Back from the customer visit. They sell to families who worry about electromagnetic fields at home but won't read a measuring instrument. They want a household field meter in the shape of a small seated companion: a head, arms and feet, and a screen for a face. It sits still; nothing on it is driven. Five levels show as five moods on the face, with the figure glowing in a matching colour so that the reading carries across a room. History goes to a phone by wireless.

What they need:

- 5,000 a year.
- At most 135 mm wide, 120 mm deep and 170 mm high, and 300 g, so that a child can carry it about.
- It stays upright when its shelf or tray is tilted 25° in any direction.
- Low frequencies: 5 Hz to 400 kHz, 0.01 to 12 µT and 1 to 1,200 V/m. Radio frequencies: 10 MHz to 18 GHz, up to 2,000 V/m.
- 8 hours on one charge, with the face on and the figure lit in one colour.
- Charging from an ordinary 5 V USB-C lead, also while it is switched off.
- Use in dry rooms and cold porches, -20 to 60 °C.
- One control to wake it and one to switch it off. Controls, charging port and fasteners must not show from the front.
- Rough hands: 100 N down on the head, 50 N down on either arm, 50 N outward on either foot, a 50 N push on the wake control and 20 N on the power control.
- A repairer can change a worn-out battery with an ordinary screwdriver and without breaking anything.

The customer has no preference on how it is built or who makes it.

# The design

## What the brief really asks

The figure has to glow, listen to weak fields and survive a child. Those needs collide: lights, radio and converters make the noise that the sensors must not hear. The head holds the screen, so it is heavy and high, and the tilt target decides where the other masses go.

Energy is tight. Four colour LEDs at 18 mA, display 70, controller 55 and sensors 33 make 230 mA at 3.8 V, or 0.87 W. With converter loss that is about 0.97 W from the cell. Eight hours need 7.8 Wh. A 2.2 Ah, 3.7 V cell (8.1 Wh, of which 7.3 can be used) wouldn't give that even in a warm room. So the cell is a 3.4 Ah, 3.6 V one of the same size: 12.2 Wh, of which the step-up converter can use about 90%, or 11 Wh.

## Where the heavy and the noisy things go

| Choice | Taken | Alternative | Why it loses |
|---|---|---|---|
| Cell | low in the belly, axis 29.5 mm up | in the head, at face height | 50 g × 84 mm / 340 g lifts the mass centre 12.4 mm; sideways tipping falls to 24.2° |
| Field sensors | back of the head, 44 mm above the main board | in the trunk, over the main board | under the neck it is at most 25 mm from the radio and the converters |
| Screen | 3.2 inch panel behind a wide smoked lens | a panel that fills the face opening | a bigger backlight eats the reserve that the cold needs, and its mass sits at the top |
| Trunk | front and back halves | one piece, loaded through the neck | a 91 mm wide core can't leave a 59 mm neck opening |
| Shell process | injection moulding | printing | ten shell pieces a figure are 50,000 a year, and those in sight need an even, translucent skin |

The figure comes out 120 wide, 105 deep and 150 mm high. The face leans back 12° toward someone looking down at it. Radio, display and LED data pause while the fields are sampled.

## A wide dark face round a small screen

The opening is 105 by 49 mm. A smoked acrylic lens, 104.2 by 47.9 by 1.5, fills it and hides the panel's edges. Its ledge masks all but 66 by 44.5 mm. The panel's active area is 49 high, so 218 of its 240 rows show, and the moods are drawn inside those.

The panel sits on tape in a white bracket. A 3 mm foam gasket, squeezed to 2, presses on its frame only. The same bracket carries the light board and, on hollow posts 37 to 45 mm long, both antennas.

## A neck that carries load but doesn't turn

The trunk ends in an oval flange, 69 by 52 mm. The head's two shells close under it with 0.25 mm of play, and the oval stops rotation. Two screws draw the face against two lugs on the flange and stop the rocking.

The 100 N on the head rests on the trunk's shoulder, not on the screws. Over the rear half of the neck, 89 mm long, that is 1.1 N/mm. The weakest place is the head's own floor, 2 mm thick, which runs some 5 mm out to the dome: 1.1 × 5 / (2² / 6) = about 8 MPa.

## Arms and feet that get pulled

Each arm has a channel-shaped tab keyed in a notch of the trunk, with a trunk screw through it. 50 N at the fingertips, 20 mm ahead of the tab, twists it with 1,000 N·mm. The 6.5 mm key answers with about 150 N at each end. A plain flat tab would leave that twist to one screw.

Each foot hangs on two pins 31 mm apart. With 50 N at the toe, the nearer pin takes 50 × 61.5 / 31 = 99 N. On a 5 mm lever and a section modulus of 16 mm³ that is about 31 MPa, half of what PC yields at.

## Controls that outlive a hard push

Both controls and the USB-C socket lie in a sunk panel on the back.

- **Wake button.** The cap pushes a 1.6 N switch through a silicone bumper. Of its 1.3 mm stroke, 0.3 is free, 0.25 works the switch and 0.75 squeezes the bumper: 0.75 × 9 N/mm = 7 N at most. Then the cap meets the main board's edge, which takes the other 43 N.
- **Power slider.** The cap forks over the lever of a slide switch. The slot gives it 2.6 mm: the lever's 2 mm and 0.3 of fork play a side. The slot's ends and the switch's own stops share a hard push.
- **Charging.** The charger sits ahead of the load switch, so it works with the figure off. The cell's thermistor stops it outside safe temperatures.

## Hearing 5 Hz to 18 GHz

The low band uses a three-axis ferrite coil and a copper plate. The high band uses two printed aerials: a log detector for 0.05 to 15 V/m up to 10 GHz, and a diode for 3 to 2,000 V/m up to 18 GHz. The screws are non-magnetic stainless steel.

## Pieces, materials and what the tools ask

| Pieces | Material | Process | What it asks of the shape |
|---|---|---|---|
| Head front and rear, body front and rear | diffusing PC | injection moulding | pull front to back; 3° slopes at the neck; a slide from below for the foot pins |
| Arms | diffusing PC | injection moulding | hollow, cored from the trunk's side |
| Feet, soles | diffusing PC | injection moulding | heel like toe, so one shape of each serves both sides |
| Carrier, display bracket | white ABS | injection moulding | 1.6 mm plates, open slots instead of side holes |
| Wake cap, slider cap | ABS | injection moulding | parted at the flange, out of sight |
| Lens | acrylic | laser-cut sheet | flat, square edge |
| Tapes, gasket, cell pads | foam | die cutting | flat outlines |
| Main, light and low-band boards | FR4 | etched, placed, soldered | white mask to throw light back |
| High-band antenna | FR4; the low-loss grade it needs isn't in the model yet | the same | as above |

PC suits the shells because it is tough and comes in diffusing grades. Long pilot holes run down to the skin, so the bosses leave no sink marks where light would show them.

Bought: display, protected 18650 cell, coil, LEDs, switches, connectors, shield can, bumper, grip pads and 30 thread-forming screws.

## Leads through the neck

The opening is 59 by 45 mm. A twelve-wire light lead, a seven-wire low-band lead and a four-wire high-band lead run up through it. Their different widths stop a wrong connection. The cell's three wires stay in the trunk; the display's flat tail folds through the bracket to the light board.

## Building it, and getting back to the battery

1. Fit the cell, main board, leads and slider cap to the carrier.
2. Put the button and then the carrier into the back shell, and screw the carrier fast.
3. Close the trunk, add the arms, then feet, soles and pads.
4. Slide on the finished face, screw it to the neck and plug in the light lead.
5. Fit the antennas and their leads, then the head rear, which carries no wires.
6. Zero and calibrate in a shielded box.

The cell comes out in reverse: 24 of the 30 screws, and no glued joint.

## Check against the brief

The model below still has the thick walls; it can't be released until they are changed as the table says.

| Target | Verdict |
|---|---|
| 135 × 120 × 170 mm | met: 120 × 105 × 150 |
| 300 g | missed: about 340 g (head 154, trunk 144, feet 36, arms 6). The walls of the head, trunk and feet must get thinner until 40 of their 174 g are gone; how thin has to be worked out against the brief's loads and the tilt, and the glow may turn less even |
| 25° tilt | to be tested: atan(35.7 / 67) = 28° sideways, with the mass centre estimated at 67 mm. Forward and back the pads reach 41.2 mm, so it must lie within 41.2 − 67 × tan 25° = 10 mm of the middle; where it lies has to be worked out |
| Field ranges | to be tested; sensitivities rest on calibration. At 5 Hz and 0.01 µT the coil gives only about 0.02 µV, so the amplifier's noise must be worked out first |
| 8 hours | to be tested in a warm room: 11 Wh / 0.97 W = 11 h worked out. In the cold it counts as missed until a test of 8 hours at -20 °C is passed: the cell must then give 7.8 of its 12.2 Wh, or 64%, which even the best may not |
| USB-C, charging while off | met: 5 V feeds the 0.6 A charger ahead of the load switch, but not while the cell is too cold or hot |
| -20 to 60 °C | to be tested; a cold cell gives fewer hours. In 60 °C air the 1 W inside takes the cell past 60 °C, the usual limit for its kind, so one rated higher must be chosen |
| Nothing shows from the front | met: controls, port and screws face back or down, or lie inside |
| Moods, colours, phone | met in hardware (display, four RGB LEDs, ESP32-S3); evenness of the glow, and its reach across a room, to be tested |
| Head 100 N, feet 50 N | to be tested: about 8 and 31 MPa |
| Arms 50 N | to be tested; the key is the part to watch, and its stress under the 150 N is still to be worked out |
| Wake 50 N, power 20 N | to be tested |
| Battery change | met, but slow: 24 screws, no glued joint |
| 5,000 a year | met by the processes; not costed |

The figure is 13% too heavy, and that I don't accept. These weak spots stay open. With every LED at its limit it runs about 8.2 hours in a warm room, and fewer in the cold; if the cold test fails, it needs a low-temperature cell or dimmer light. The high-band aerials don't read equally in all directions; how far that puts a reading out needs a sum. Above 10 GHz fields under 3 V/m go unseen, and the customer must be asked whether that will do.

design.py (build123d, millimetres) builds the pieces and their assembly, and ends with product, the parts list, where each made piece names the folder of its shop programs. Its other words: bodies: what moves as one, the first standing still; joins: how the copies of a body hold; joints: a tree, each at 0 in the pose drawn; holds_by: the pair that keeps a setting, or hand, or load; stops: copies that meet at the end of a range; followers: pushed along until they touch; cables: drawn only; order: each copy with the way it comes from, and how far; show: about six seconds of the product at work; yearly: how many are made in a year; spec: the ratings, loads, sizes and flows of such a product. Part 1 of 2:

FILE: design.py
"""A household field meter shaped as a seated figure, with a face display and a shell that glows."""

import functools
import math

from build123d import *


# Mouldings
WALL, THIN_WALL, RIB = 2, 1.6, 1.2  # shells, inner frames, ribs
DRAFT, RIB_DRAFT = 1, 0.5
RIB_L, RIB_SETBACK = 25, 0.5  # a rib ends where it meets the wall
PLAY, WIDE_PLAY, PRESS = 0.15, 0.2, 0.08  # a side on small and on large slip fits, and in all on the cell's plug
LIP_H, LIP_GAP = 1.5, 0.1  # head and trunk part at their widest outline, with a lapped seam

# Thread-forming screws, 2.5 x 8 for boards and bracket and 2.5 x 10 for the shell, and their bosses
SCREW_D, SCREW_L, SHELL_SCREW_L, SCREW_HEAD_D, SCREW_HEAD_H = 2.5, 8, 10, 4.8, 2.1
PC_PILOT_D, ABS_PILOT_D, CLEAR_D, LEAD_IN = 2.2, 2.1, 2.8, 0.3
BOSS_D, WELL_D, TUBE_D, SPIGOT = 5.5, 5.8, 8.6, 1

# Head, with heights from the middle of the face. A row is: half width, top, bottom, widest line, fullness above and below.
FACE_Y, FACE_Z, FACE_TILT, FACE_EDGE_R = -28, 113.5, 12, 3.5
FACE_ROW = (59, 34.7, -37, -2.5, 0.63, 0.66)
SEAM_ROW = (60, 36.5, -57, -3.5, 0.615, 0.5)
SEAM_LEAN = 8  # the seam runs from the crown to the middle of the neck
NAPE_Y, DOME_POWERS = 59, (2.6, 2.2, 1.25)  # the dome's end, and its fullness at the sides, crown and nape
WINDOW_W, WINDOW_H, RECESS = 105, 49, 2
HEAD_SCREWS = [(x, z) for x in (-44.5, 44.5) for z in (-14, 14)]
BOSS_CORE_D = 3.2

# Face: lens, tape, mask, gasket, 3.2 inch panel, tape and bracket, from the front inward
LENS_W, LENS_H = WINDOW_W - 0.8, WINDOW_H - 1.1  # the pocket's walls lean against the lens's square edge
LENS_T, TAPE_T, GASKET_T, SQUEEZE = 1.5, 0.5, 3, 1
APERTURE_W, APERTURE_H, APERTURE_R = 66, 44.5, 4  # as high as the lens's ledge allows: 218 of the 240 rows
DISPLAY_W, DISPLAY_H, DISPLAY_T, DISPLAY_R, DISPLAY_PLAY = 78, 55, 3.5, 1, 0.25
ACTIVE_W, ACTIVE_H, FLEX_W, FLEX_T, FOLD_R = 65, 49, 9.5, 0.3, 1
GASKET_WINDOW, DISPLAY_TAPE = (71, 50.5, 1), (50, 10, 2)  # the gasket has the panel's outline, and lies on its frame only
BRACKET_SCREWS = [(x, z) for x in (-46.5, 46.5) for z in (-5.5, 5.5)]
BRACKET_BOSS_H, BRACKET_R, STIFFENER_Z, FLEX_WINDOW = 8, 12, 8.3, (6, 13, 1)
LUG_H, LUG_R, LUG_LEAD, SIDE_LUG_L, TOP_LUG_L = 2.8, 0.3, 0.6, 34, 44
POST_TAPER, POST_WALL = 2.5, 1.3  # the hollow posts that hold the antennas away from the display

# Trunk: a ball that is flattened from front to back and underneath
BELLY_R, BELLY_Z, BELLY_DEPTH = 48, 38, 0.76  # the back is like the front
BELLY_WALL = 2.4  # 1.8 at the front and back
SEAT_Z, SEAT_R, SEAT_SLOPE, SEAT_FLAT = 3.7, 13, 3, 1
NECK_Z, NECK_R, COVE_R = 69.5, 37, 3
THROAT_R, FLANGE_R, NECK_SLOPE, NECK_PLAY = 32, 34.5, 3, 0.25  # the oval neck that the head closes round
NECK_SCREWS, NECK_LUG_W = [(-26.5, -12, 78), (26.5, -12, 78)], 7.5  # draw the face on to two lugs of the neck
HIP_SCREWS, TIE_H = [(-14, -16, 13.5), (14, -16, 13.5)], 7

# Arms: oval slabs whose outer face is centred on ARM_AT
ARM_AT, ARM_SPLAY = (50.8, -4.5, 54.8), 20.5
ARM_L, ARM_W, ARM_T, ARM_DROOP, ARM_EDGE_R, PALM_R = 37, 18.5, 11, 29, 2.5, 1.5
BLEND_H, BLEND_W, BLEND_LAND = 2, 1.4, 0.9  # the arm's root blends into the belly, and ends in a land
BLEND_SPAN, BLEND_STEP = (-120, 105), 15  # degrees round the arm, from its rear end
TAB_Y, TAB_RISE, TAB_W, TAB_REACH = -1.1, 0.5, 10, 16.5  # the tab that a shoulder screw passes through
KEY_L, KEY_DEPTH = 6.5, 11  # two flanges make a channel of the tab, and key the arm against twist

# Feet: corners of the left foot's outline, each with its radius. The heel is like the toe, so one moulding serves both sides
FOOT_PLAN = [(17.3, -45.5, 13), (42, -46.1, 7), (46.2, 0, 80), (42, 46.1, 7), (17.3, 45.5, 13)]
FOOT_Z, FOOT_TOP, FOOT_EDGE_R, FOOT_RIM_R = 0.7, 20, 6, 0.8
FOOT_WALL, SOLE_T = 1.8, 1.8
FOOT_PINS, PIN_Z, SOCKET_FLOOR, PIN_HOLE = [(34.5, -15.5), (34.5, 15.5)], 6.7, 1.4, 13
PADS, PAD_D, PAD_T = [(31.5, -37), (31.5, 37)], 10, 1.5

# Protected 18650 cell and its carrier
CELL_D, CELL_L, CELL_Z = 18.6, 69, 29.5
BAY_W, BAY_L, CELL_X = 19.5, 71.3, -1
CELL_PAD, CELL_PAD_R, CELL_PAD_X = (14, 10, 3), 2, 15  # two press the cell down, and one against the end of its bay
DECK_Z, DECK_EAR, DECK_CORNER, DECK_NOSE, DECK_TAIL = 34.4, (44, 8), (31, 20.5), 3, 5
RAIL_X, RAIL_W = 40.5, 10
CARRIER_SCREWS, FORK_W = [(-39.7, 3, 40.5), (39.7, 3, 40.5)], 7.4  # draw two forks on the deck against the back shell
TAIL_GRIP, TAIL_PLAY = 3, 0.1  # the deck's tail lies between two ledges, under the USB socket
LIGHT_NOTCH = (12, 15)  # lets the lower LEDs shine through the deck

# Circuit boards
BOARD_T, BOARD_R = 1.6, 1
MAIN_Z, MAIN_W, MAIN_FRONT, MAIN_CORNER = 41, 64, -24.5, 7
MAIN_SCREWS = [(x, y) for x in (-27, 27) for y in (-16, 16)]
TONGUE_W, LEAD_NOTCH = 12, (5.5, 10)
LIGHT_BOARD, LIGHT_SCREWS, LIGHT_BOSS_H = (44, 22), [(-17, -6.5), (9.5, 6.5)], 8
AERIAL_BOARD, AERIAL_AT = (32, 46), (18, 26, -3.5)  # side by side under the dome, the low band on the left; parts face backward
LOW_SCREWS = [(11, 19), (-11, -19)]
HIGH_SCREWS = [(-x, y) for x, y in LOW_SCREWS]
COIL_W, COIL_L, COIL_H, COIL_BASE, WINDING_W = 17.5, 16, 4, 0.8, 5

# Controls, in a sunk panel on the back
PANEL_Y, PANEL_Z, PANEL_W, PANEL_H, CONTROL_X = 31, 45, 45, 18, 14.5
CONTROL_PLAY = 0.5  # takes up how far a part on the board may stray from the shell
USB_W, USB_H, USB_L, USB_MOUTH = 8.94, 3.26, 7.35, (8.34, 2.56, 6.2)  # USB Type-C receptacle
USB_PLAY, USB_SUNK, TONGUE_POCKET = 0.4, 0.1, (15, 9, 0.8)
CAP_D, CAP_FLANGE_D, CAP_FLANGE_T, CAP_PROUD = 9, 11.5, 1.2, 2.5
WAKE_PAD_D, WAKE_PAD_T, WAKE_GAP = 5, 4, 0.3  # a silicone bumper in the cap, about 9 N a mm, pushes the plunger
KNOB, KNOB_PLATE, KNOB_LEAD, GROOVES, GROOVE_PITCH = (5.7, 5), (12, 8), 0.5, 3, 1.4
SLIDE_BODY, SLIDE_LEVER, SLIDE_TRAVEL, FORK_PLAY = (8.6, 4.4, 4.4), (2, 4, 2), 2, 0.3
SLIDE_PINS, SLIDE_LEGS = [(-2, 0), (0, 0), (2, 0)], [(-4.1, 0), (4.1, 0)]
TACT_AXIS_Z, TACT_TIP, TACT_D, TACT_TRAVEL = 4, 3.85, 3.5, 0.25
OVERTRAVEL = 0.75  # taken up by the bumper, so the switch never bears more than 7 N
TACT_PINS, TACT_LEGS = [(-2.25, 0), (2.25, 0)], [(-3.5, -2.49), (3.5, -2.49)]
USB_LEGS = [(x, y) for x in (-4.32, 4.32) for y in (-1.075, 3.105)]
USB_PEGS = [(-2.89, 2.605), (2.89, 2.605)]

# Keyed connectors, JST GH (1.25 pitch) and PH (2 pitch)
GH_PITCH, GH_DEPTH, GH_H, GH_MATED, GH_Y, GH_BARB = 1.25, 4.25, 4.05, 7.3, 0.375, 0.35
LIGHT_WAYS, LOW_WAYS, HIGH_WAYS = 12, 7, 4  # no plug fits another lead's socket
PH_PITCH, PH_DEPTH, PH_H, PH_MATED, PH_Y = 2, 4.5, 6, 8, -0.55
PH_W, PH_PINS = 7.9, [(k * PH_PITCH, 0) for k in (-1, 0, 1)]
FLEX_SOCKET, FLEX_SOCKET_Y = (12.1, 5.6, 2), -1.6
CAN_W, CAN_H, CAN_T = 16.5, 3.6, 0.2
LED_W, LED_H = 5, 1.6


def tan(angle):
    return math.tan(math.radians(angle))


def face_y(z, depth):
    """The y of a point at height z that lies so deep behind the face."""
    return FACE_Y + z * tan(FACE_TILT) + depth * math.hypot(1, tan(FACE_TILT))


def seam_y(z):
    return (NECK_Z - FACE_Z - z) * tan(SEAM_LEAN)


FRONT, BACK, UP, DOWN = Vector(0, -1, 0), Vector(0, 1, 0), Vector(0, 0, 1), Vector(0, 0, -1)
ON_FLOOR = (Align.CENTER, Align.CENTER, Align.MIN)
HEAD = Pos(0, 0, FACE_Z)
FACE = Plane((0, FACE_Y, 0), x_dir=(1, 0, 0), z_dir=(0, -1, tan(FACE_TILT)))
SEAM = Plane((0, seam_y(0), 0), x_dir=(1, 0, 0), z_dir=(0, -1, -tan(SEAM_LEAN)))
LEDGE_DEPTH = RECESS + LENS_T + TAPE_T
MASK_DEPTH = LEDGE_DEPTH + WALL
DISPLAY_DEPTH = MASK_DEPTH + GASKET_T - SQUEEZE
PANEL_BACK_DEPTH = DISPLAY_DEPTH + DISPLAY_T
BRACKET_DEPTH = PANEL_BACK_DEPTH + TAPE_T
LIGHT_Y = face_y(0, BRACKET_DEPTH + THIN_WALL) + LIGHT_BOSS_H
FLEX_X, FLEX_RISE = -DISPLAY_W / 2 - FOLD_R - FLEX_T / 2, BRACKET_DEPTH * tan(FACE_TILT)
FLANGE_TOP = NECK_Z + 2 * WALL + NECK_PLAY
USB_Z, SLIDER_Z, WAKE_Z = (MAIN_Z + BOARD_T + rise for rise in (USB_H / 2, SLIDE_BODY[2] / 2, TACT_AXIS_Z))
PANEL_INSIDE = PANEL_Y - WALL
MAIN_BACK = PANEL_INSIDE - CAP_FLANGE_T - CONTROL_PLAY
SLIDER_STROKE = SLIDE_TRAVEL + 2 * FORK_PLAY  # the cap takes up its fork's play, then pushes the lever right home
WAKE_STROKE = WAKE_GAP + TACT_TRAVEL + OVERTRAVEL
WAKE_STOP_Y = PANEL_INSIDE - CAP_FLANGE_T - WAKE_STROKE  # the board's edge stops the cap, and takes a hard push
WAKE_PAD_Z = MAIN_BACK + WAKE_GAP + WAKE_PAD_T - PANEL_INSIDE  # the floor of the cap's hollow
SOLE_SEAT_Z = PIN_Z - 2 * SOCKET_FLOOR

# Parts on the boards: x, y and turn
USB_AT = (0, PANEL_Y - USB_SUNK - USB_L / 2, 180)
SLIDE_AT = (-CONTROL_X, MAIN_BACK - SLIDE_BODY[1] / 2, 180)
TACT_AT = (CONTROL_X, MAIN_BACK - TACT_TIP, 0)
CELL_SOCKET_AT, CAN_AT = (-19, 12.5, 0), (21.5, -3, 0)
LIGHT_SOCKETS_AT = [(-20.5, -9, 0), (-1, -7, 180)]  # on the main board, and at the lead's other end
LOW_SOCKETS_AT = [(20, 9.6, 0), (5, -19, 180)]
HIGH_SOCKETS_AT = [(8, 9.6, 0), (-8, -19, 180)]
LEDS_AT = [(3.5, 1.5, 0), (0, 4, 0)]  # on top of the main board, and on the light board
UNDER_LEDS_AT = [(16, -19, 0), (-16, -19, 0)]  # under the main board, for the belly and the feet
FLEX_SOCKET_AT, COIL_AT = (17, 0, 90), (-4, 4, 0)  # on the light board, and on the low-band antenna
LEAD_HOLES = [
    (SLIDE_AT, SLIDE_PINS, 0.9), (SLIDE_AT, SLIDE_LEGS, 1.5), (TACT_AT, TACT_PINS, 1), (TACT_AT, TACT_LEGS, 1.3),
    (CELL_SOCKET_AT, PH_PINS, 0.75), (USB_AT, USB_PEGS, 0.65),
]

# Each lead runs up through the neck without a loop, far from the seams, and is plugged in while the head is open
LIGHT_WAY = [(-15, -5, 63), (-5, 4, 82), (1, 9, 99)]
LOW_WAY = [(16, 10, 63), (13, 16, 77), (13, 29, 81), (13, 38, 86)]
HIGH_WAY = [(4, 10, 63), (-4, 16, 77), (-9, 29, 81), (-10, 38, 86)]
FLEX_WAY = [(-35, -5.5, 113), (-28, -3.8, 113.5)]


# ---------------------------------------------------------------- features that many pieces share


def turned(profile, at, way):
    """A round feature on the line from at along way; profile lists diameter and distance."""
    plane = Plane(at, z_dir=way)
    points = [(0, profile[0][1]), *((d / 2, z) for d, z in profile), (0, profile[-1][1])]
    outline = Wire.make_polygon([plane.from_local_coords((r, 0, z)) for r, z in points])
    return Solid.revolve(Face(outline), 360, Axis(at, way))


def flare(length):
    return 2 * length * tan(RIB_DRAFT)


def boss(at, way, length, d=BOSS_D, start=0.0):
    """A post from its tip at toward its root."""
    return turned([(d, start), (d + flare(length - start), length)], at, way)


def pilot_hole(at, way, depth, d=PC_PILOT_D):
    return turned([(d + 2 * LEAD_IN, 0), (d, LEAD_IN), (d - flare(depth), depth)], at, way)


def screw_well(at, way, floor=WALL, length=60):
    """The way of a screw to the boss at: a clearance hole in a floor, and a well for its head."""
    return turned([(CLEAR_D, -SPIGOT), (CLEAR_D, floor), (WELL_D, floor), (WELL_D + flare(length), length)], at, way)


def boss_socket(at, way, depth=SPIGOT):
    d = BOSS_D + 2 * PLAY
    return turned([(d, 0), (d + flare(depth), depth - LEAD_IN), (d + flare(depth) + 2 * LEAD_IN, depth)], at, way)


def reach(room, at, way):
    """How far the wall of room lies from at."""
    return max((point - Vector(at)).dot(way) for point, _ in room.find_intersection_points(Axis(at, way)))


def cored_pilot(at, way, room):
    """A pilot hole that runs down its boss to the wall of room, so that the skin doesn't sink."""
    return pilot_hole(at, way, reach(room, at, way) + BOSS_D) & room


def rib(at, way, width, height, length):
    """A rib along y from its tip at; width lies along x."""
    with BuildPart() as fin:
        for distance in (0, length):
            with BuildSketch(Plane(Vector(at) + way * distance, x_dir=(1, 0, 0), z_dir=BACK)):
                Rectangle(width + flare(distance), height + flare(distance))
        loft(ruled=True)
    return fin.part


def oval_turn(profile):
    """A half section turned about z and flattened to the trunk's oval."""
    with BuildPart() as ring:
        with BuildSketch(Plane.YZ):
            add(profile)
        revolve(axis=Axis.Z)
    return ring.part.solid().transform_geometry(Matrix([[1, 0, 0, 0], [0, BELLY_DEPTH, 0, 0], [0, 0, 1, 0], [0, 0, 0, 1]]))


# ---------------------------------------------------------------- head


def head_section(y, slope, row):
    """A closed oval on the plane through y whose top lies further back by slope."""
    half, top, bottom, mid, full_top, full_bottom = row
    edges = []
    for side, z, full in ((1, top, full_top), (-1, top, full_top), (-1, bottom, full_bottom), (1, bottom, full_bottom)):
        quarter = [(half, mid), (half, mid + full * (z - mid)), (full * half, z), (0, z)]
        points = [(side * u, y + slope * v, v) for u, v in quarter]
        edges.append(Edge.make_bezier(*(points if side * (z - mid) > 0 else points[::-1])))
    return Wire(edges)


def inset_row(row, inset, chin=1.15):
    half, top, bottom, *rest = row
    return (half - inset, top - inset, bottom + inset * chin, *rest)


def seam_section(inset=0.0):
    return head_section(seam_y(0), -tan(SEAM_LEAN), inset_row(SEAM_ROW, inset))


@functools.cache
def under_head(inset=0.0):
    """All that lies under the head's floor, which rises a little from the neck outward."""
    z = NECK_Z - FACE_Z + inset
    inner, outer = z - 8 * tan(NECK_SLOPE), z + 50 * tan(NECK_SLOPE)
    with BuildSketch() as profile:
        Polygon((0, z - 30), (THROAT_R + 50, z - 30), (THROAT_R + 50, outer), (THROAT_R - 8, inner), (0, inner), align=None)
    return oval_turn(profile.sketch)


def neck_hole():
    with BuildPart() as hole:
        with BuildSketch(Plane.XY.offset(NECK_Z - FACE_Z + WALL + 0.5)):
            Ellipse(THROAT_R + WIDE_PLAY, THROAT_R * BELLY_DEPTH + WIDE_PLAY)
        extrude(amount=-40)
    return hole.part


@functools.cache
def head_front_body(inset=0.0):
    face, seam = inset_row(FACE_ROW, inset, chin=0.6), inset_row(SEAM_ROW, inset)
    cheek = [a + 0.6 * (b - a) for a, b in zip(face, seam)]
    y, slope = face_y(0, inset), tan(FACE_TILT)
    sections = [head_section(y, slope, face), head_section((y + seam_y(0)) / 2, (slope - tan(SEAM_LEAN)) / 2, cheek), seam_section(inset)]
    with BuildPart() as body:
        add(Solid.make_loft(sections))
        fillet(body.faces().filter_by(GeomType.PLANE).sort_by(Axis.Y)[0].edges(), FACE_EDGE_R - inset)
        add(under_head(inset), mode=Mode.SUBTRACT)
    return body.part


@functools.cache
def head_rear_body(inset=0.0):
    half, top, bottom, mid, *full = inset_row(SEAM_ROW, inset)
    sections = []
    for angle in range(0, 89, 8):
        s = math.sin(math.radians(angle))
        wide, high, low = (math.sqrt(1 - s**power) * (1 - s * tan(1.5 * DRAFT)) for power in DOME_POWERS)
        row = (half * wide, mid + (top - mid) * high, mid + (bottom - mid) * low, mid, *full)
        sections.append(head_section(seam_y(0) + s * (NAPE_Y - inset - seam_y(0)), (s - 1) * tan(SEAM_LEAN), row))
    with BuildPart() as body:
        add(Solid.make_loft(sections))
        add(under_head(inset), mode=Mode.SUBTRACT)
    return body.part


def head_lap(outer, height, clear):
    """What lies inside the seam's outline less outer, drawn backward; it stops clear above the neck."""
    with BuildPart() as lap:
        extrude(Face(seam_section(outer)), amount=height, dir=BACK)
        split(bisect_by=Plane.XY.offset(NECK_Z - FACE_Z + WALL + clear))
    return lap.part


def face_prism(width, height, radius, near, far, taper=0.0, at=(0, 0)):
    """A rounded rectangle between two depths behind the face. It runs along y, as the moulds open, and narrows backward by taper."""
    with BuildPart() as prism:
        for depth in (near, far):
            less = depth * tan(taper)
            with BuildSketch(FACE.offset(-depth)):
                with Locations((at[0], at[1] + depth * tan(FACE_TILT))):
                    if 2 * radius == height:
                        SlotOverall(width - 2 * less, height - 2 * less)
                    else:
                        RectangleRounded(width - 2 * less, height - 2 * less, radius)
        loft(ruled=True)
    return prism.part


def window(more, near, far):
    return face_prism(WINDOW_W + 2 * more, WINDOW_H + 2 * more, WINDOW_H / 2 + more, near, far, DRAFT)


def head_screw_places():
    return [Vector(x, seam_y(z), z) for x, z in HEAD_SCREWS]


def bracket_screw_places():
    return [Vector(x, face_y(z, MASK_DEPTH) + BRACKET_BOSS_H, z) for x, z in BRACKET_SCREWS]


def neck_screw_places():
    return [Vector(x, y, z - FACE_Z) for x, y, z in NECK_SCREWS]


def facing_back(x, y, z):
    return Plane((x, y, z), x_dir=(-1, 0, 0), z_dir=BACK)


def aerial_plane(side):
    """The front of the low-band (1) or the high-band (-1) antenna."""
    x, y, z = AERIAL_AT
    return facing_back(side * x, y, z)


def light_screw_places():
    return [facing_back(0, LIGHT_Y, 0).from_local_coords(at) for at in LIGHT_SCREWS]


def aerial_screw_places():
    return [aerial_plane(side).from_local_coords(at) for side, screws in ((1, LOW_SCREWS), (-1, HIGH_SCREWS)) for at in screws]


def gasket_rib():
    """Carries the gasket's lower edge, where the panel reaches down past the mask."""
    middle = (0, -MASK_DEPTH * tan(FACE_TILT))
    with BuildPart() as frame:
        add(face_prism(DISPLAY_W, DISPLAY_H, 2 * RIB, WALL / 2, MASK_DEPTH, RIB_DRAFT, middle))
        add(face_prism(DISPLAY_W - 2 * RIB, DISPLAY_H - 2 * RIB, RIB, 0, MASK_DEPTH + 1, -RIB_DRAFT, middle), mode=Mode.SUBTRACT)
        split(bisect_by=Plane.XY.offset(-APERTURE_H / 2), keep=Keep.BOTTOM)
    return frame.part


@functools.cache
def make_head_front():
    room, mid_wall = head_front_body(WALL), head_front_body(WALL / 2)
    with BuildPart() as shell:
        add(head_front_body())
        add(room, mode=Mode.SUBTRACT)
        add(neck_hole(), mode=Mode.SUBTRACT)
        # lip
        add(head_lap(WALL / 2 + LIP_GAP, LIP_H, 2) - head_lap(WALL - LIP_GAP / 2, LIP_H, 0))
        # lens pocket, whose floor masks the face beside the display
        add(window(WALL, WALL / 2, MASK_DEPTH))
        add(gasket_rib())
        for at in neck_screw_places():
            add(boss(at, FRONT, 30) & mid_wall)
            add(cored_pilot(at, FRONT, room), mode=Mode.SUBTRACT)
        for at in head_screw_places():
            add(boss(at, FRONT, at.Y - face_y(at.Z, MASK_DEPTH - WALL / 2)))
        for at in bracket_screw_places():
            add(boss(at, FRONT, BRACKET_BOSS_H + WALL / 2))
            add(pilot_hole(at, FRONT, BRACKET_BOSS_H), mode=Mode.SUBTRACT)
        add(window(0, -1, LEDGE_DEPTH), mode=Mode.SUBTRACT)
        add(face_prism(APERTURE_W, APERTURE_H, APERTURE_R, RECESS, MASK_DEPTH + 1), mode=Mode.SUBTRACT)
        # the long bosses are cored from the front, under the lens
        for at in head_screw_places():
            add(pilot_hole(at, FRONT, SHELL_SCREW_L), mode=Mode.SUBTRACT)
            add(boss(at, FRONT, at.Y - face_y(at.Z, RECESS), BOSS_CORE_D, SHELL_SCREW_L - WALL / 2), mode=Mode.SUBTRACT)
    return shell.part


@functools.cache
def make_head_rear():
    room, mid_wall = head_rear_body(WALL), head_rear_body(WALL / 2)
    with BuildPart() as shell:
        add(head_rear_body())
        add(room, mode=Mode.SUBTRACT)
        add(neck_hole(), mode=Mode.SUBTRACT)
        add(head_lap(WALL / 2 - LIP_GAP, LIP_H + PLAY, 1.5), mode=Mode.SUBTRACT)
        for at in head_screw_places():
            add(boss(at, BACK, 70, TUBE_D, -SPIGOT) - (boss(at, BACK, 80, 2 * TUBE_D, 5) - mid_wall))
            add([screw_well(at, BACK), boss_socket(at, FRONT)], mode=Mode.SUBTRACT)
    return shell.part


def lens_outline():
    with BuildSketch() as outline:
        SlotOverall(LENS_W, LENS_H)
    return outline.sketch


def make_lens():
    with BuildPart() as lens:
        extrude(lens_outline(), amount=LENS_T)
    return lens.part


def make_lens_tape():
    with BuildPart() as tape:
        with BuildSketch():
            add(lens_outline())
            RectangleRounded(APERTURE_W, APERTURE_H, APERTURE_R, mode=Mode.SUBTRACT)
        extrude(amount=TAPE_T)
    return tape.part


def make_display_gasket():
    with BuildPart() as gasket:
        with BuildSketch():
            RectangleRounded(DISPLAY_W, DISPLAY_H, DISPLAY_R)
            RectangleRounded(*GASKET_WINDOW, mode=Mode.SUBTRACT)
        extrude(amount=GASKET_T)
    return gasket.part


def make_display_tape():
    with BuildPart() as tape:
        with BuildSketch():
            RectangleRounded(*DISPLAY_TAPE)
        extrude(amount=TAPE_T)
    return tape.part


def make_display():
    with BuildPart() as panel:
        with BuildSketch():
            RectangleRounded(DISPLAY_W, DISPLAY_H, DISPLAY_R)
        extrude(amount=DISPLAY_T)
        with Locations((0, 0, DISPLAY_T)):  # the glass lies just under the frame
            Box(ACTIVE_W, ACTIVE_H, 0.04, mode=Mode.SUBTRACT)
        # the tail leaves the edge and turns back through the bracket; the rest of it is among the cables
        with BuildSketch(Plane.XZ.offset(-FLEX_RISE)):
            with BuildLine():
                FilletPolyline((1 - DISPLAY_W / 2, DISPLAY_T / 2), (FLEX_X, DISPLAY_T / 2), (FLEX_X, -DISPLAY_T), radius=FOLD_R + FLEX_T / 2)
            trace(line_width=FLEX_T)
        extrude(amount=FLEX_W / 2, both=True)
    return panel.part


def aerial_post(at, inset=0.0, start=0.0):
    """A cone from its tip at to well in front of the bracket's plate."""
    length = at.Y - FACE_Y
    return turned([(BOSS_D - 2 * inset + 2 * z * tan(POST_TAPER), z) for z in (start, length)], at, FRONT)


def post_core(at, more=0.0):
    """The hollow of a post, from under its pilot hole."""
    return aerial_post(at, POST_WALL - more, SCREW_L + POST_WALL - 0.5 - more)


@functools.cache
def make_display_bracket():
    front, back, tips = BRACKET_DEPTH, BRACKET_DEPTH + THIN_WALL, BRACKET_DEPTH - LUG_H
    middle = -(PANEL_BACK_DEPTH + tips) / 2 * tan(FACE_TILT)
    half_w, half_h = DISPLAY_W / 2 + DISPLAY_PLAY, DISPLAY_H / 2 + DISPLAY_PLAY + (PANEL_BACK_DEPTH - tips) / 2 * tan(FACE_TILT)
    ear_x, ear_z = BRACKET_SCREWS[-1]
    with BuildPart() as bracket:
        add(face_prism(2 * (half_w + THIN_WALL), 2 * (half_h + THIN_WALL), BRACKET_R, front, back, at=(0, middle)))
        add(face_prism(2 * ear_x + TUBE_D + 1, 2 * ear_z + TUBE_D + 1, TUBE_D / 2, front, back))
        # lugs that the panel nests in, with their lead-in, and stiffeners from ear to ear
        for side in (-1, 1):
            add(face_prism(RIB, SIDE_LUG_L, LUG_R, tips, front, at=(side * (half_w + RIB / 2), middle)))
            add(face_prism(TOP_LUG_L, RIB, LUG_R, tips, front, at=(0, middle + side * (half_h + RIB / 2))))
            add(face_prism(2 * ear_x - BOSS_D, RIB, LUG_R, back, back + LUG_H, at=(0, side * STIFFENER_Z)))
        mouth = 2 * (tips + LUG_LEAD)
        add(face_prism(2 * half_w + mouth, 2 * half_h + mouth, LUG_R, tips - 0.1, tips + LUG_LEAD + 0.1, 45, (0, middle)), mode=Mode.SUBTRACT)
        # cups that sit on the bosses of the head
        for at in bracket_screw_places():
            add(split(boss(at + BACK * THIN_WALL, FRONT, 6, TUBE_D), FACE.offset(-front - THIN_WALL / 2), Keep.BOTTOM, Mode.PRIVATE))
            add([boss_socket(at, FRONT, 4), screw_well(at, BACK, THIN_WALL)], mode=Mode.SUBTRACT)
        for at in light_screw_places():
            height = at.Y - face_y(at.Z, back)
            add(boss(at, FRONT, height + THIN_WALL / 2))
            add(pilot_hole(at, FRONT, height + 0.4, ABS_PILOT_D), mode=Mode.SUBTRACT)
        for at in aerial_screw_places():
            add(split(aerial_post(at), FACE.offset(-front - THIN_WALL / 2), Keep.BOTTOM, Mode.PRIVATE))
            add([post_core(at), pilot_hole(at, FRONT, SCREW_L - 0.5, ABS_PILOT_D)], mode=Mode.SUBTRACT)
        # the window for the tail's fold parts the lug there
        add(face_prism(*FLEX_WINDOW, tips - 1, back + 1, at=(-DISPLAY_W / 2, 0)), mode=Mode.SUBTRACT)
    return bracket.part


# ---------------------------------------------------------------- trunk


def belly_profile(inset=0.0):
    z, top = SEAT_Z + inset, BELLY_Z + BELLY_R - 5
    with BuildSketch() as profile:
        with Locations((0, BELLY_Z)):
            Circle(BELLY_R - inset)
        Polygon((0, z), (SEAT_FLAT, z), (60, z + (60 - SEAT_FLAT) * tan(SEAT_SLOPE)), (60, top), (0, top), align=None, mode=Mode.INTERSECT)
        fillet(profile.vertices().filter_by(lambda v: v.X > 10 and v.Y < BELLY_Z / 2), SEAT_R - inset)
    return profile.sketch


@functools.cache
def belly(inset=0.0):
    return oval_turn(belly_profile(inset))


def trunk_room_profile(inset):
    """Half of the room in the trunk, up through the neck."""
    r, z, top = THROAT_R - inset, NECK_Z - inset, NECK_Z + 40
    with BuildSketch() as profile:
        add(belly_profile(inset))
        Polygon((r, z), (r + 30, z - 30 * tan(NECK_SLOPE)), (r + 30, top), (r, top), align=None, mode=Mode.SUBTRACT)
        Polygon((0, z), (r, z), (r, top), (0, top), align=None)
    return profile.sketch


@functools.cache
def trunk_shell():
    slope, ridge = tan(NECK_SLOPE), THROAT_R - BELLY_WALL / 2
    top, under = FLANGE_TOP, FLANGE_TOP - WALL
    with BuildSketch() as profile:
        add(belly_profile())
        Polygon((0, BELLY_Z), (NECK_R, BELLY_Z), (NECK_R, top + 20), (0, top + 20), align=None)
        fillet(profile.vertices().filter_by(lambda v: v.X > THROAT_R and BELLY_Z < v.Y < top), COVE_R)
        # shoulder, groove and flange, each sloped for draft
        Polygon(
            (60, NECK_Z - (60 - THROAT_R) * slope), (60, top + 30), (0, top + 30), (0, top - (ridge - 0.3) * slope),
            (ridge - 0.3, top), (ridge + 0.3, top), (FLANGE_R, top - (FLANGE_R - ridge) * slope),
            (FLANGE_R, under + (FLANGE_R - THROAT_R) * slope), (THROAT_R, under), (THROAT_R, NECK_Z),
            align=None, mode=Mode.SUBTRACT,
        )
        add(trunk_room_profile(BELLY_WALL), mode=Mode.SUBTRACT)
    return oval_turn(profile.sketch)


def trunk_lap(outer, inner, height, clear):
    """A band between two insets of the seam's outline, drawn backward; it stops clear under the neck."""
    with BuildPart() as lap:
        with BuildSketch(Plane.XZ):
            add(belly_profile(outer))
            add(belly_profile(inner), mode=Mode.SUBTRACT)
            split(bisect_by=Plane.XZ.offset(clear - NECK_Z))
            mirror(about=Plane.YZ)
        extrude(amount=-height)
    return lap.part


def arm_plane(side):
    """The outer face of the left (1) or right (-1) arm."""
    x, y, z = ARM_AT
    return Plane((side * x, y, z), x_dir=(0, side, 0), z_dir=(side, 0, tan(ARM_SPLAY)))


def shoulder_screw_places():
    """On the back of each arm's tab."""
    return [arm_plane(side).from_local_coords((0, TAB_RISE, -TAB_REACH)) + BACK * (TAB_Y + THIN_WALL / 2 - ARM_AT[1]) for side in (-1, 1)]


def arm_notch(side):
    """The way of an arm's channel through the front half, open to the seam."""
    length = KEY_L + 2 * PLAY + 2 * WALL
    with BuildPart() as notch:
        with BuildSketch(arm_plane(side)):
            with Locations((side * (TAB_Y - ARM_AT[1] + THIN_WALL / 2 + 2 * WALL - length / 2), TAB_RISE)):
                Rectangle(length, TAB_W + 4 * PLAY)
        extrude(amount=-KEY_DEPTH)
    return notch.part


def foot_pin_places(way):
    return [Vector(side * x, y, PIN_Z) for x, y in FOOT_PINS for side in (-1, 1) if y * way.Y > 0]


def trunk_fittings(way):
    """What both halves have: rails for the carrier (the back has only the lower ones), and pins for the feet."""
    mid_wall, start = belly(BELLY_WALL / 2), LIP_H + RIB_SETBACK if way == BACK else LIP_GAP
    lower, upper = DECK_Z - WIDE_PLAY - RIB / 2, DECK_Z + THIN_WALL + WIDE_PLAY + RIB / 2
    with BuildPart() as fittings:
        for side in (-1, 1):
            for z in [lower] if way == BACK else [lower, upper]:
                add(rib((side * (RAIL_X + RAIL_W / 2), way.Y * start, z), way, RAIL_W, RIB, RIB_L) & mid_wall)
        for at in foot_pin_places(way):
            add(boss(at, UP, 16) - mid_wall)
    return fittings.part


def neck_lug(at):
    """Stands on the neck's flange behind the boss at, on a shelf that reaches forward to the neck's wall."""
    x, y, z = at
    foot = FLANGE_TOP - WALL + 0.5
    with BuildPart() as lug:
        with BuildSketch(Plane((0, y, foot), x_dir=(1, 0, 0), z_dir=(0, -tan(DRAFT), 1))):  # sloped for draft
            with Locations((x, BELLY_WALL)):
                Rectangle(NECK_LUG_W, NECK_LUG_W, align=(Align.CENTER, Align.MAX))
            with Locations((0, -y)):
                Ellipse(THROAT_R, THROAT_R * BELLY_DEPTH, mode=Mode.INTERSECT)
        extrude(amount=WALL, dir=UP)
        with BuildSketch(Plane.XZ.offset(-y)):
            with Locations((x, z)):
                Circle(NECK_LUG_W / 2)
                Rectangle(NECK_LUG_W, z - foot, align=(Align.CENTER, Align.MAX))
                Circle(CLEAR_D / 2, mode=Mode.SUBTRACT)
        extrude(amount=-BELLY_WALL)
    return lug.part


def tail_ledge(side):
    """Over (1) or under (-1) the carrier's tail, with a lead-in."""
    z, tip = DECK_Z + THIN_WALL / 2 + side * (THIN_WALL / 2 + TAIL_PLAY), PANEL_INSIDE - TAIL_GRIP
    root = PANEL_INSIDE + WALL / 2 if side > 0 else tip + RIB_L
    with BuildPart() as ledge:
        add(rib((0, tip, z + side * RIB / 2), BACK, 2 * DECK_TAIL, RIB, root - tip))
        chamfer(ledge.faces().sort_by(Axis.Y)[0].edges().sort_by(Axis.Z)[0 if side > 0 else -1], 2 * LEAD_IN)
        add(belly(BELLY_WALL / 2), mode=Mode.INTERSECT)
    return ledge.part


def panel(more, y):
    """The sunk control panel from y backward."""
    with BuildPart() as pocket:
        for depth in (0, 10):
            with BuildSketch(Plane.XZ.offset(-y - depth)):
                with Locations((0, PANEL_Z)):
                    SlotOverall(PANEL_W + 2 * (more + depth * tan(2 * DRAFT)), PANEL_H + 2 * (more + depth * tan(2 * DRAFT)))
        loft(ruled=True)
    return pocket.part


@functools.cache
def make_body_front():
    room, mid_wall = belly(BELLY_WALL), belly(BELLY_WALL / 2)
    with BuildPart() as shell:
        add(trunk_shell())
        split(bisect_by=Plane.XZ)
        add(trunk_lap(BELLY_WALL / 2 + LIP_GAP, BELLY_WALL - LIP_GAP / 2, LIP_H, 5))
        add(trunk_fittings(FRONT))
        add([neck_lug(at) for at in NECK_SCREWS])
        for at in [*(at + FRONT * THIN_WALL for at in shoulder_screw_places()), *map(Vector, HIP_SCREWS)]:
            add(boss(at, FRONT, 30) & mid_wall)
            add(cored_pilot(at, FRONT, room), mode=Mode.SUBTRACT)
        for x, y, z in HIP_SCREWS:  # ties to the floor
            add(rib((x, y - SPIGOT - RIB_SETBACK, z - (BOSS_D + TIE_H - 1) / 2), FRONT, RIB, TIE_H, RIB_L) & mid_wall)
        for at in foot_pin_places(FRONT):
            add(pilot_hole(at, UP, PIN_HOLE), mode=Mode.SUBTRACT)
        add([arm_notch(1), arm_notch(-1)], mode=Mode.SUBTRACT)
    return shell.part


@functools.cache
def make_body_rear():
    room, mid_wall = belly(BELLY_WALL), belly(BELLY_WALL / 2)
    with BuildPart() as shell:
        add(trunk_shell())
        split(bisect_by=Plane.XZ, keep=Keep.BOTTOM)
        add(trunk_lap(BELLY_WALL / 2 - LIP_GAP, BELLY_WALL + 1, LIP_H + PLAY, 4.5), mode=Mode.SUBTRACT)
        add(trunk_fittings(BACK))
        add(panel(WALL, PANEL_INSIDE) & mid_wall)
        add([tail_ledge(1), tail_ledge(-1)])
        for at in map(Vector, CARRIER_SCREWS):
            add(boss(at, BACK, 30) & mid_wall)
            add(cored_pilot(at, BACK, room), mode=Mode.SUBTRACT)
        for at in shoulder_screw_places():
            add(boss(at, BACK, 40, TUBE_D) & mid_wall)
            add(screw_well(at, BACK, SOCKET_FLOOR), mode=Mode.SUBTRACT)
        for x, y, z in HIP_SCREWS:
            add(boss((x, y, z), BACK, 50, TUBE_D, -SPIGOT) & mid_wall)
            add(rib((x, LIP_H + RIB_SETBACK, z - (TUBE_D + TIE_H - 1) / 2), BACK, RIB, TIE_H, RIB_L) & mid_wall)
            add([screw_well((x, y, z), BACK), boss_socket((x, y, z), FRONT)], mode=Mode.SUBTRACT)
        for at in foot_pin_places(BACK):
            add(pilot_hole(at, UP, PIN_HOLE), mode=Mode.SUBTRACT)
        # control panel: pocket for the board's tongue, socket, button and slider
        add(panel(0, PANEL_Y), mode=Mode.SUBTRACT)
        with BuildSketch(Plane.XZ.offset(-PANEL_INSIDE)):
            with Locations((0, USB_Z)):
                RectangleRounded(*TONGUE_POCKET[:2], 1)
        extrude(amount=-TONGUE_POCKET[2], mode=Mode.SUBTRACT)
        with BuildSketch(Plane.XZ.offset(-PANEL_Y)):
            with Locations((0, USB_Z)):
                SlotOverall(USB_W + 2 * USB_PLAY, USB_H + 2 * USB_PLAY)
            with Locations((CONTROL_X, WAKE_Z)):
                Circle(CAP_D / 2 + PLAY)
        extrude(amount=WALL, mode=Mode.SUBTRACT)
        # the slot's ends meet the knob as the lever comes home, and its mouth leads the knob in
        for y, more in ((PANEL_INSIDE - PLAY, KNOB_LEAD + PLAY), (PANEL_INSIDE + KNOB_LEAD, 0), (PANEL_Y + PLAY, 0)):
            with BuildSketch(Plane.XZ.offset(-y)):
                with Locations((-CONTROL_X, SLIDER_Z)):
                    RectangleRounded(KNOB[0] + SLIDER_STROKE + 2 * more, KNOB[1] + 2 * (PLAY + more), 1 + more)
        loft(ruled=True, mode=Mode.SUBTRACT)
    return shell.part


def cell_bay(more):
    """The cell's trough, from the top of the deck down."""
    top = DECK_Z + THIN_WALL
    depth = top - CELL_Z + CELL_D / 2 + more
    with BuildPart() as bay:
        with BuildSketch(Plane.XY.offset(top)):
            Rectangle(BAY_L + 2 * more + flare(depth), BAY_W + 2 * more + flare(depth))
        extrude(amount=-depth, taper=DRAFT)
        fillet(bay.edges().group_by(Axis.Z)[0].filter_by(Axis.X), CELL_D / 2 + more)
    return bay.part


def carrier_fork(at):
    """Stands on the deck in front of the boss at; its slot is open upward, as the mould opens."""
    x, y, z = at
    top = z + BOSS_D / 2
    with BuildPart() as fork:
        for level in (DECK_Z + THIN_WALL / 2, top):
            with BuildSketch(Plane.XY.offset(level)):
                with Locations((x, y - WALL / 2)):
                    Rectangle(FORK_W + flare(z - level), WALL + flare(z - level))
        loft(ruled=True)
        with BuildSketch(Plane.XZ):
            with Locations((x, z)):
                Circle(CLEAR_D / 2)
                Trapezoid(CLEAR_D + flare(BOSS_D), BOSS_D, 90 - RIB_DRAFT, rotation=180, align=(Align.CENTER, Align.MAX))
        extrude(amount=FORK_W, both=True, mode=Mode.SUBTRACT)
    return fork.part


@functools.cache
def make_carrier():
    nose, tail = -(BELLY_R - BELLY_WALL) * BELLY_DEPTH + 2 * PLAY, PANEL_INSIDE - PLAY
    (ear_x, ear_y), (corner_x, corner_y) = DECK_EAR, DECK_CORNER
    half = [(DECK_NOSE, nose), (DECK_NOSE + 2, -corner_y), (corner_x, -corner_y), (ear_x, -ear_y), (ear_x, ear_y), (corner_x, corner_y), (DECK_TAIL + 2, corner_y), (DECK_TAIL, tail)]
    with BuildPart() as carrier:
        with BuildSketch(Plane.XY.offset(DECK_Z)) as deck:
            Polygon(*half, *[(-x, y) for x, y in half[::-1]], align=None)
            with Locations(*[(x, -corner_y) for x, _, _ in UNDER_LEDS_AT]):
                Rectangle(*LIGHT_NOTCH, mode=Mode.SUBTRACT)
            fillet(deck.vertices(), 1)
        extrude(amount=THIN_WALL)
        add(cell_bay(THIN_WALL))
        add(cell_bay(0), mode=Mode.SUBTRACT)
        add([carrier_fork(at) for at in CARRIER_SCREWS])
        for x, y in MAIN_SCREWS:
            add(boss((x, y, MAIN_Z), DOWN, MAIN_Z - DECK_Z - THIN_WALL / 2))
            add(pilot_hole((x, y, MAIN_Z), DOWN, MAIN_Z - DECK_Z, ABS_PILOT_D), mode=Mode.SUBTRACT)
    return carrier.part


def make_cell_pad():
    with BuildPart() as pad:
        with BuildSketch():
            RectangleRounded(*CELL_PAD[:2], CELL_PAD_R)
        extrude(amount=CELL_PAD[2])
    return pad.part


def make_wake_cap():
    """Along z, from the face that bears on the inside of the panel."""
    top = WALL + CAP_PROUD
    with BuildPart() as cap:
        Cylinder(CAP_FLANGE_D / 2, CAP_FLANGE_T, align=(Align.CENTER, Align.CENTER, Align.MAX))
        with BuildSketch():
            Circle(CAP_D / 2)
        extrude(amount=top, taper=DRAFT)
        fillet(cap.edges().group_by(Axis.Z)[-1], 1)
        with BuildSketch(Plane.XY.offset(-CAP_FLANGE_T)):
            Circle(CAP_D / 2 - THIN_WALL)
        extrude(amount=CAP_FLANGE_T + WAKE_PAD_Z, taper=RIB_DRAFT, mode=Mode.SUBTRACT)
    return cap.part


def make_slider_cap():
    """Along z, from the face that runs on the inside of the panel; y is up."""
    top = WALL + CAP_PROUD
    with BuildPart() as cap:
        with BuildSketch():
            RectangleRounded(*KNOB, 1)
        extrude(amount=top)
        draft(cap.faces() - cap.faces().filter_by(Axis.Z), Plane.XY, DRAFT)
        chamfer(cap.edges().group_by(Axis.Z)[-1], KNOB_LEAD)
        with BuildSketch():
            RectangleRounded(*KNOB_PLATE, 1)
        extrude(amount=-CAP_FLANGE_T)
        with BuildSketch(Plane.XZ):  # thumb grooves
            with Locations((0, top + 0.2)), GridLocations(GROOVE_PITCH, 0, GROOVES, 1):
                Circle(0.5)
        extrude(amount=KNOB[1], both=True, mode=Mode.SUBTRACT)
        with BuildSketch(Plane.XY.offset(-CAP_FLANGE_T)):  # fork, with play round the lever
            Rectangle(SLIDE_LEVER[0] + 2 * FORK_PLAY, SLIDE_LEVER[2] + 2 * FORK_PLAY)
        extrude(amount=SLIDE_LEVER[1], mode=Mode.SUBTRACT)
        chamfer(cap.faces().sort_by(Axis.Z)[0].inner_wires()[0].edges(), LEAD_IN)
    return cap.part


# ---------------------------------------------------------------- arms and feet


def arm_oval(near, far, more=0.0, hand=0.0):
    """The arm's outline between two depths under its outer face, z = 0; x runs backward."""
    with BuildPart() as oval:
        for depth in (near, far):
            grown = (depth - ARM_T / 2) * tan(DRAFT) + more
            with BuildSketch(Plane.XY.offset(-depth)):
                with Locations(Rot(Z=ARM_DROOP) * Pos(hand, 0)):
                    Ellipse(ARM_L / 2 + grown - hand, ARM_W / 2 + grown)
        loft(ruled=True)
    return oval.part


def arm_slab(inset=0.0):
    """Inside, the wall is thicker at the hand, which stands off the belly."""
    with BuildPart() as slab:
        add(arm_oval(inset, ARM_T + inset, -inset, 0.4 * inset))
        fillet(slab.edges().group_by(Axis.Z)[-1], max(ARM_EDGE_R - inset, 1))
        if not inset:
            fillet(slab.edges().group_by(Axis.Z)[0], PALM_R)
    return slab.part


def shoulder(gap):
    """The trunk as the left arm meets it."""
    return arm_plane(1).location.inverse() * belly(-gap)


def arm_blend():
    """The cove round the arm's root; at both ends it sinks into the side, where the hand leaves the belly."""
    trunk, (first, last) = shoulder(PLAY), BLEND_SPAN
    sections = []
    for angle in range(first, last + 1, BLEND_STEP):
        way = Vector(1, 0, 0).rotate(Axis.Z, angle)
        sunk = (BLEND_W + 2 * PLAY) * ((2 * angle - first - last) / (last - first)) ** 6
        side = Vector(way.X * ARM_L / 2, way.Y * ARM_W / 2) - way * sunk
        plane = Plane(side.rotate(Axis.Z, ARM_DROOP), x_dir=way.rotate(Axis.Z, ARM_DROOP), z_dir=way.rotate(Axis.Z, ARM_DROOP - 90))
        root, rim = (reach(trunk, plane.from_local_coords((u, 0)), UP) + BLEND_LAND for u in (0, BLEND_W))
        with BuildSketch(plane) as section:
            with BuildLine():
                cove = Bezier((-PLAY, root + BLEND_H), (0, root), (BLEND_W, rim))
                Polyline(cove @ 1, (BLEND_W, rim - WALL), (-WALL / 4, rim - WALL), (-WALL / 4, root + BLEND_H), cove @ 0)
            make_face()
        sections.append(section.sketch)
    with BuildPart() as blend:
        loft(sections)
    return blend.part


TAB_AT = Vector(TAB_Y - ARM_AT[1], TAB_RISE, -TAB_REACH)


@functools.cache
def make_left_arm():
    with BuildPart() as arm:
        add(arm_slab())
        add(arm_blend())
        add(arm_slab(WALL), mode=Mode.SUBTRACT)
        add(shoulder(PLAY), mode=Mode.SUBTRACT)
        with BuildPart() as tab:
            for z in (-WALL / 2, -TAB_REACH - BOSS_D * 3 / 4):
                with BuildSketch(Plane.XY.offset(z)):
                    with Locations((TAB_AT.X, TAB_AT.Y)):
                        Rectangle(THIN_WALL + flare(z + TAB_REACH), TAB_W + flare(z + TAB_REACH))
            loft(ruled=True)
            chamfer(tab.edges().group_by(Axis.Z)[0].filter_by(Axis.X), 3)
            with Locations(Plane(TAB_AT, z_dir=(1, 0, 0))):
                Cylinder(CLEAR_D / 2, 2 * THIN_WALL, mode=Mode.SUBTRACT)
        for side in (-1, 1):
            with BuildPart() as flange:
                length = KEY_L - THIN_WALL / 2
                for z in (-WALL / 2, -KEY_DEPTH):
                    with BuildSketch(Plane.XY.offset(z)):
                        with Locations((TAB_AT.X - length / 2, TAB_AT.Y + side * (TAB_W - RIB) / 2)):
                            Rectangle(length + flare(z + TAB_REACH), RIB + flare(z + TAB_REACH))
                loft(ruled=True)
                chamfer(flange.edges().group_by(Axis.Z)[0].sort_by(Axis.X)[0], 1)
    return arm.part


def make_right_arm():
    return mirror(make_left_arm(), about=Plane.YZ)


def foot_plan(inset=0.0):
    with BuildSketch() as plan:
        Polygon(*[(x, y) for x, y, _ in FOOT_PLAN], align=None)
        for x, y, r in FOOT_PLAN:
            fillet(plan.vertices().sort_by_distance((x, y))[0], r)
        if inset:
            offset(amount=-inset)
    return plan.sketch


def foot_body(inset=0.0):
    with BuildPart() as block:
        with BuildSketch(Plane.XY.offset(FOOT_Z)):
            add(foot_plan(inset))
        extrude(amount=FOOT_TOP - FOOT_Z - inset)
        draft(block.faces() - block.faces().filter_by(Axis.Z), Plane.XY.offset(FOOT_Z), DRAFT)
        fillet(block.edges().group_by(Axis.Z)[-1], FOOT_EDGE_R - inset)
        if not inset:
            fillet(block.edges().group_by(Axis.Z)[0], FOOT_RIM_R)
        add(belly(-PLAY - inset), mode=Mode.SUBTRACT)  # saddle
    return block.part


@functools.cache
def make_left_foot():
    mid_wall = foot_body(FOOT_WALL / 2)
    with BuildPart() as foot:
        add(foot_body())
        add(foot_body(FOOT_WALL), mode=Mode.SUBTRACT)
        # the ribs that the sole bears on over its pads
        for at in PADS:
            with BuildPart(mode=Mode.PRIVATE) as toe_rib:
                for z in (FOOT_Z + SOLE_T, FOOT_TOP):
                    with BuildSketch(Plane.XY.offset(z)):
                        with Locations(at):
                            Rectangle(40, RIB + flare(z - FOOT_Z - SOLE_T))
                loft(ruled=True)
            add(toe_rib.part & mid_wall)
        # sockets for the trunk's pins
        for x, y in FOOT_PINS:
            add(boss((x, y, PIN_Z), UP, 20, TUBE_D, -SOCKET_FLOOR) & mid_wall)
            add([boss_socket((x, y, PIN_Z), UP, 14), screw_well((x, y, PIN_Z), DOWN, SOCKET_FLOOR)], mode=Mode.SUBTRACT)
    return foot.part


def make_right_foot():
    """The same moulding, which is fitted turned round."""
    return make_left_foot()


@functools.cache
def make_left_sole():
    cup_top = PIN_Z - SOCKET_FLOOR
    with BuildPart() as sole:
        with BuildSketch(Plane.XY.offset(FOOT_Z)):
            add(foot_plan(FOOT_WALL + PLAY))
        extrude(amount=SOLE_T, taper=DRAFT)
        for x, y in FOOT_PINS:
            add(turned([(TUBE_D - 2, 0), (TUBE_D, 1), (TUBE_D + flare(2), cup_top - FOOT_Z - 1)], (x, y, cup_top), DOWN))
            add(screw_well((x, y, cup_top), DOWN, SOCKET_FLOOR), mode=Mode.SUBTRACT)
        with BuildSketch(Plane.XY.offset(FOOT_Z)):
            with Locations(*PADS):
                Circle(PAD_D / 2 + PLAY)
        extrude(amount=PAD_T - FOOT_Z, mode=Mode.SUBTRACT)
    return sole.part


def make_right_sole():
    """The same moulding, which is fitted turned round."""
    return make_left_sole()


# ---------------------------------------------------------------- circuit boards


def on_board(at, z=BOARD_T):
    return Location((at[0], at[1], z), (0, 0, at[2]))

def main_board_outline():
    x, c, (notch_d, notch_w) = MAIN_W / 2, MAIN_CORNER, LEAD_NOTCH
    tongue = PANEL_INSIDE + TONGUE_POCKET[2] - WIDE_PLAY

    def half(side, back):
        corners = [(x - c, MAIN_FRONT), (x, MAIN_FRONT + c - 2), (x, MAIN_BACK - c), (x - c - 2, back), (TONGUE_W / 2 + 0.5, back), (TONGUE_W / 2, tongue)]
        return [(side * u, v) for u, v in corners[::side]]

    with BuildSketch() as outline:
        Polygon(*half(1, WAKE_STOP_Y), *half(-1, MAIN_BACK), align=None)
        with Locations((-x, 0)):  # the cell's lead comes up here
            Rectangle(2 * notch_d, notch_w, mode=Mode.SUBTRACT)
        fillet(outline.vertices(), BOARD_R)
    return outline.sketch


def small_board_outline(size):
    with BuildSketch() as outline:
        RectangleRounded(*size, 3 * BOARD_R)
    return outline.sketch


def make_main_board():
    with BuildPart() as board:
        with BuildSketch():
            add(main_board_outline())
            with Locations(*MAIN_SCREWS):
                Circle(CLEAR_D / 2, mode=Mode.SUBTRACT)
            for at, pins, d in LEAD_HOLES:
                with Locations(on_board(at, 0)), Locations(*pins):
                    Circle(d / 2, mode=Mode.SUBTRACT)
            with Locations(on_board(USB_AT, 0)), Locations(*USB_LEGS):
                SlotOverall(1.4, 0.6, rotation=90, mode=Mode.SUBTRACT)
        extrude(amount=BOARD_T)
    return board.part


def small_board(size, screws):
    with BuildPart() as board:
        with BuildSketch():
            add(small_board_outline(size))
            with Locations(*screws):
                Circle(CLEAR_D / 2, mode=Mode.SUBTRACT)
        extrude(amount=BOARD_T)
    return board.part


def make_light_board():
    return small_board(LIGHT_BOARD, LIGHT_SCREWS)


def make_low_band_antenna():
    return small_board(AERIAL_BOARD, LOW_SCREWS)


def make_high_band_antenna():
    return small_board(AERIAL_BOARD, HIGH_SCREWS)


# ---------------------------------------------------------------- bought parts


def tapping_screw(length):
    with BuildPart() as screw:
        add(turned([(0.5, -length), (SCREW_D, 2 - length), (SCREW_D, 0), (SCREW_HEAD_D, 0), (SCREW_HEAD_D, 1.2), (3.3, SCREW_HEAD_H)], (0, 0, 0), UP))
        with Locations((0, 0, SCREW_HEAD_H)):  # cross recess
            Box(2.6, 0.6, 2, mode=Mode.SUBTRACT)
            Box(0.6, 2.6, 2, mode=Mode.SUBTRACT)
    return screw.part


def make_screw():
    return tapping_screw(SCREW_L)


def make_shell_screw():
    return tapping_screw(SHELL_SCREW_L)


def make_grip_pad():
    with BuildPart() as pad:
        Cone(PAD_D / 2 - 0.8, PAD_D / 2, PAD_T, align=(Align.CENTER, Align.CENTER, Align.MAX))
    return pad.part


def make_cell():
    with BuildPart() as cell:
        Cylinder(CELL_D / 2, CELL_L)
        fillet(cell.edges().filter_by(GeomType.CIRCLE), 0.8)
    return cell.part


def make_wake_pad():
    with BuildPart() as pad:
        Cone(WAKE_PAD_D / 2 - 0.4, WAKE_PAD_D / 2, WAKE_PAD_T, align=(Align.CENTER, Align.CENTER, Align.MAX))
    return pad.part


def make_search_coil():
    """Three windings at right angles on one flat ferrite core: one round its rim, and two that cross over it."""
    core = COIL_L - 1
    with BuildPart() as coil:
        Box(COIL_W, COIL_L, COIL_BASE, align=ON_FLOOR)
        with BuildSketch(Plane.XY.offset(COIL_BASE)):
            RectangleRounded(core, core, 3)
        extrude(amount=COIL_H - 2 * COIL_BASE)
        Box(core - 3, WINDING_W, COIL_H - COIL_BASE / 2, align=ON_FLOOR)
        Box(WINDING_W, core - 3, COIL_H, align=ON_FLOOR)
    return coil.part


def make_usb_socket():
    """USB Type-C; its mouth faces -y."""
    mouth_w, mouth_h, mouth_depth = USB_MOUTH
    front = Plane((0, -USB_L / 2, USB_H / 2), x_dir=(1, 0, 0), z_dir=BACK)
    with BuildPart() as socket:
        with BuildSketch(front):
            SlotOverall(USB_W, USB_H)
        extrude(amount=USB_L)
        with Locations(*[(x, y, 0.3) for x, y in USB_LEGS]):
            Box(0.25, 0.8, 2.6)
        with BuildSketch(front):
            SlotOverall(mouth_w, mouth_h)
        extrude(amount=mouth_depth, mode=Mode.SUBTRACT)
        with BuildSketch(front.offset(1.6)):
            Rectangle(6.7, 0.7)
        extrude(amount=mouth_depth - 1.6)
    return socket.part


def make_power_switch():
    length, depth, height = SLIDE_BODY
    with BuildPart() as body:
        Box(length, depth, height, align=ON_FLOOR)
        with Locations((0, -depth / 2, height / 2)):
            Box(SLIDE_LEVER[0] + SLIDE_TRAVEL, 2, SLIDE_LEVER[2] + 0.2, mode=Mode.SUBTRACT)
        with Locations(*[(x, y, -1.2) for x, y in SLIDE_PINS]):
            Box(0.6, 0.4, 4)
        with Locations(*[(x, y, -1) for x, y in SLIDE_LEGS]):
            Box(0.3, 1.1, 4)
    return body.part


def make_power_switch_lever():
    wide, long, high = SLIDE_LEVER
    with BuildPart() as lever:
        with Locations((-SLIDE_TRAVEL / 2, 0.95 - SLIDE_BODY[1] / 2, SLIDE_BODY[2] / 2)):
            Box(wide, long + 0.95, high, align=(Align.CENTER, Align.MAX, Align.CENTER))
    return lever.part


def make_wake_switch():
    """A 6 x 6 tactile switch in an upright frame; its plunger faces +y."""
    with BuildPart() as body:
        with Locations((0, 0.8, 0)):
            Box(6.2, 3.6, TACT_AXIS_Z + 3.1, align=ON_FLOOR)
        for x, y in TACT_LEGS:
            with Locations((x * 0.95, -0.3, 0)):
                Box(0.7, 5.6, TACT_AXIS_Z + 2, align=ON_FLOOR)
            with Locations((x, y, -1.2)):
                Box(0.3, 1, 4)
        with Locations(*[(x, y, -1.2) for x, y in TACT_PINS]):
            Box(0.7, 0.3, 4)
        add(turned([(TACT_D + 0.2, 1.3), (TACT_D + 0.2, 3)], (0, 0, TACT_AXIS_Z), BACK), mode=Mode.SUBTRACT)
    return body.part


def make_wake_switch_plunger():
    with BuildPart() as plunger:
        add(turned([(TACT_D, 1.3 + TACT_TRAVEL), (TACT_D, TACT_TIP - 0.15), (TACT_D - 0.3, TACT_TIP)], (0, 0, TACT_AXIS_Z), BACK))
    return plunger.part


def plug_section(width, depth, y):
    """The body of a plug with its key."""
    with BuildSketch() as section:
        with Locations((0, y)):
            Rectangle(width - 1.2, depth - 1.6)
        with Locations((0, y + depth / 2 - 0.8)):
            Rectangle(1.6, 0.8)
    return section.sketch


def socket(width, depth, height, y):
    with BuildPart() as housing:
        with Locations((0, y, 0)):
            Box(width, depth, height, align=ON_FLOOR)
        with BuildSketch(Plane.XY.offset(1)):
            add(plug_section(width, depth, y))
        extrude(amount=height, mode=Mode.SUBTRACT)
    return housing.part


def plug(width, depth, mated, y):
    with BuildPart() as housing:
        with BuildSketch(Plane.XY.offset(1)):
            add(plug_section(width, depth, y))
        extrude(amount=mated - 1)
        with Locations((0, y, mated - 0.4)):  # grip
            Box(width - 0.2, depth - 1.6, 0.8)
    return housing.part


def gh_width(ways):
    return 4.5 + GH_PITCH * (ways - 1)


def gh_socket(ways):
    with BuildPart() as housing:
        add(socket(gh_width(ways), GH_DEPTH, GH_H, GH_Y))
        with Locations((0, GH_Y + GH_DEPTH / 2, 1.7)):  # window for the latch
            Box(2, 1, 1.2, mode=Mode.SUBTRACT)
    return housing.part
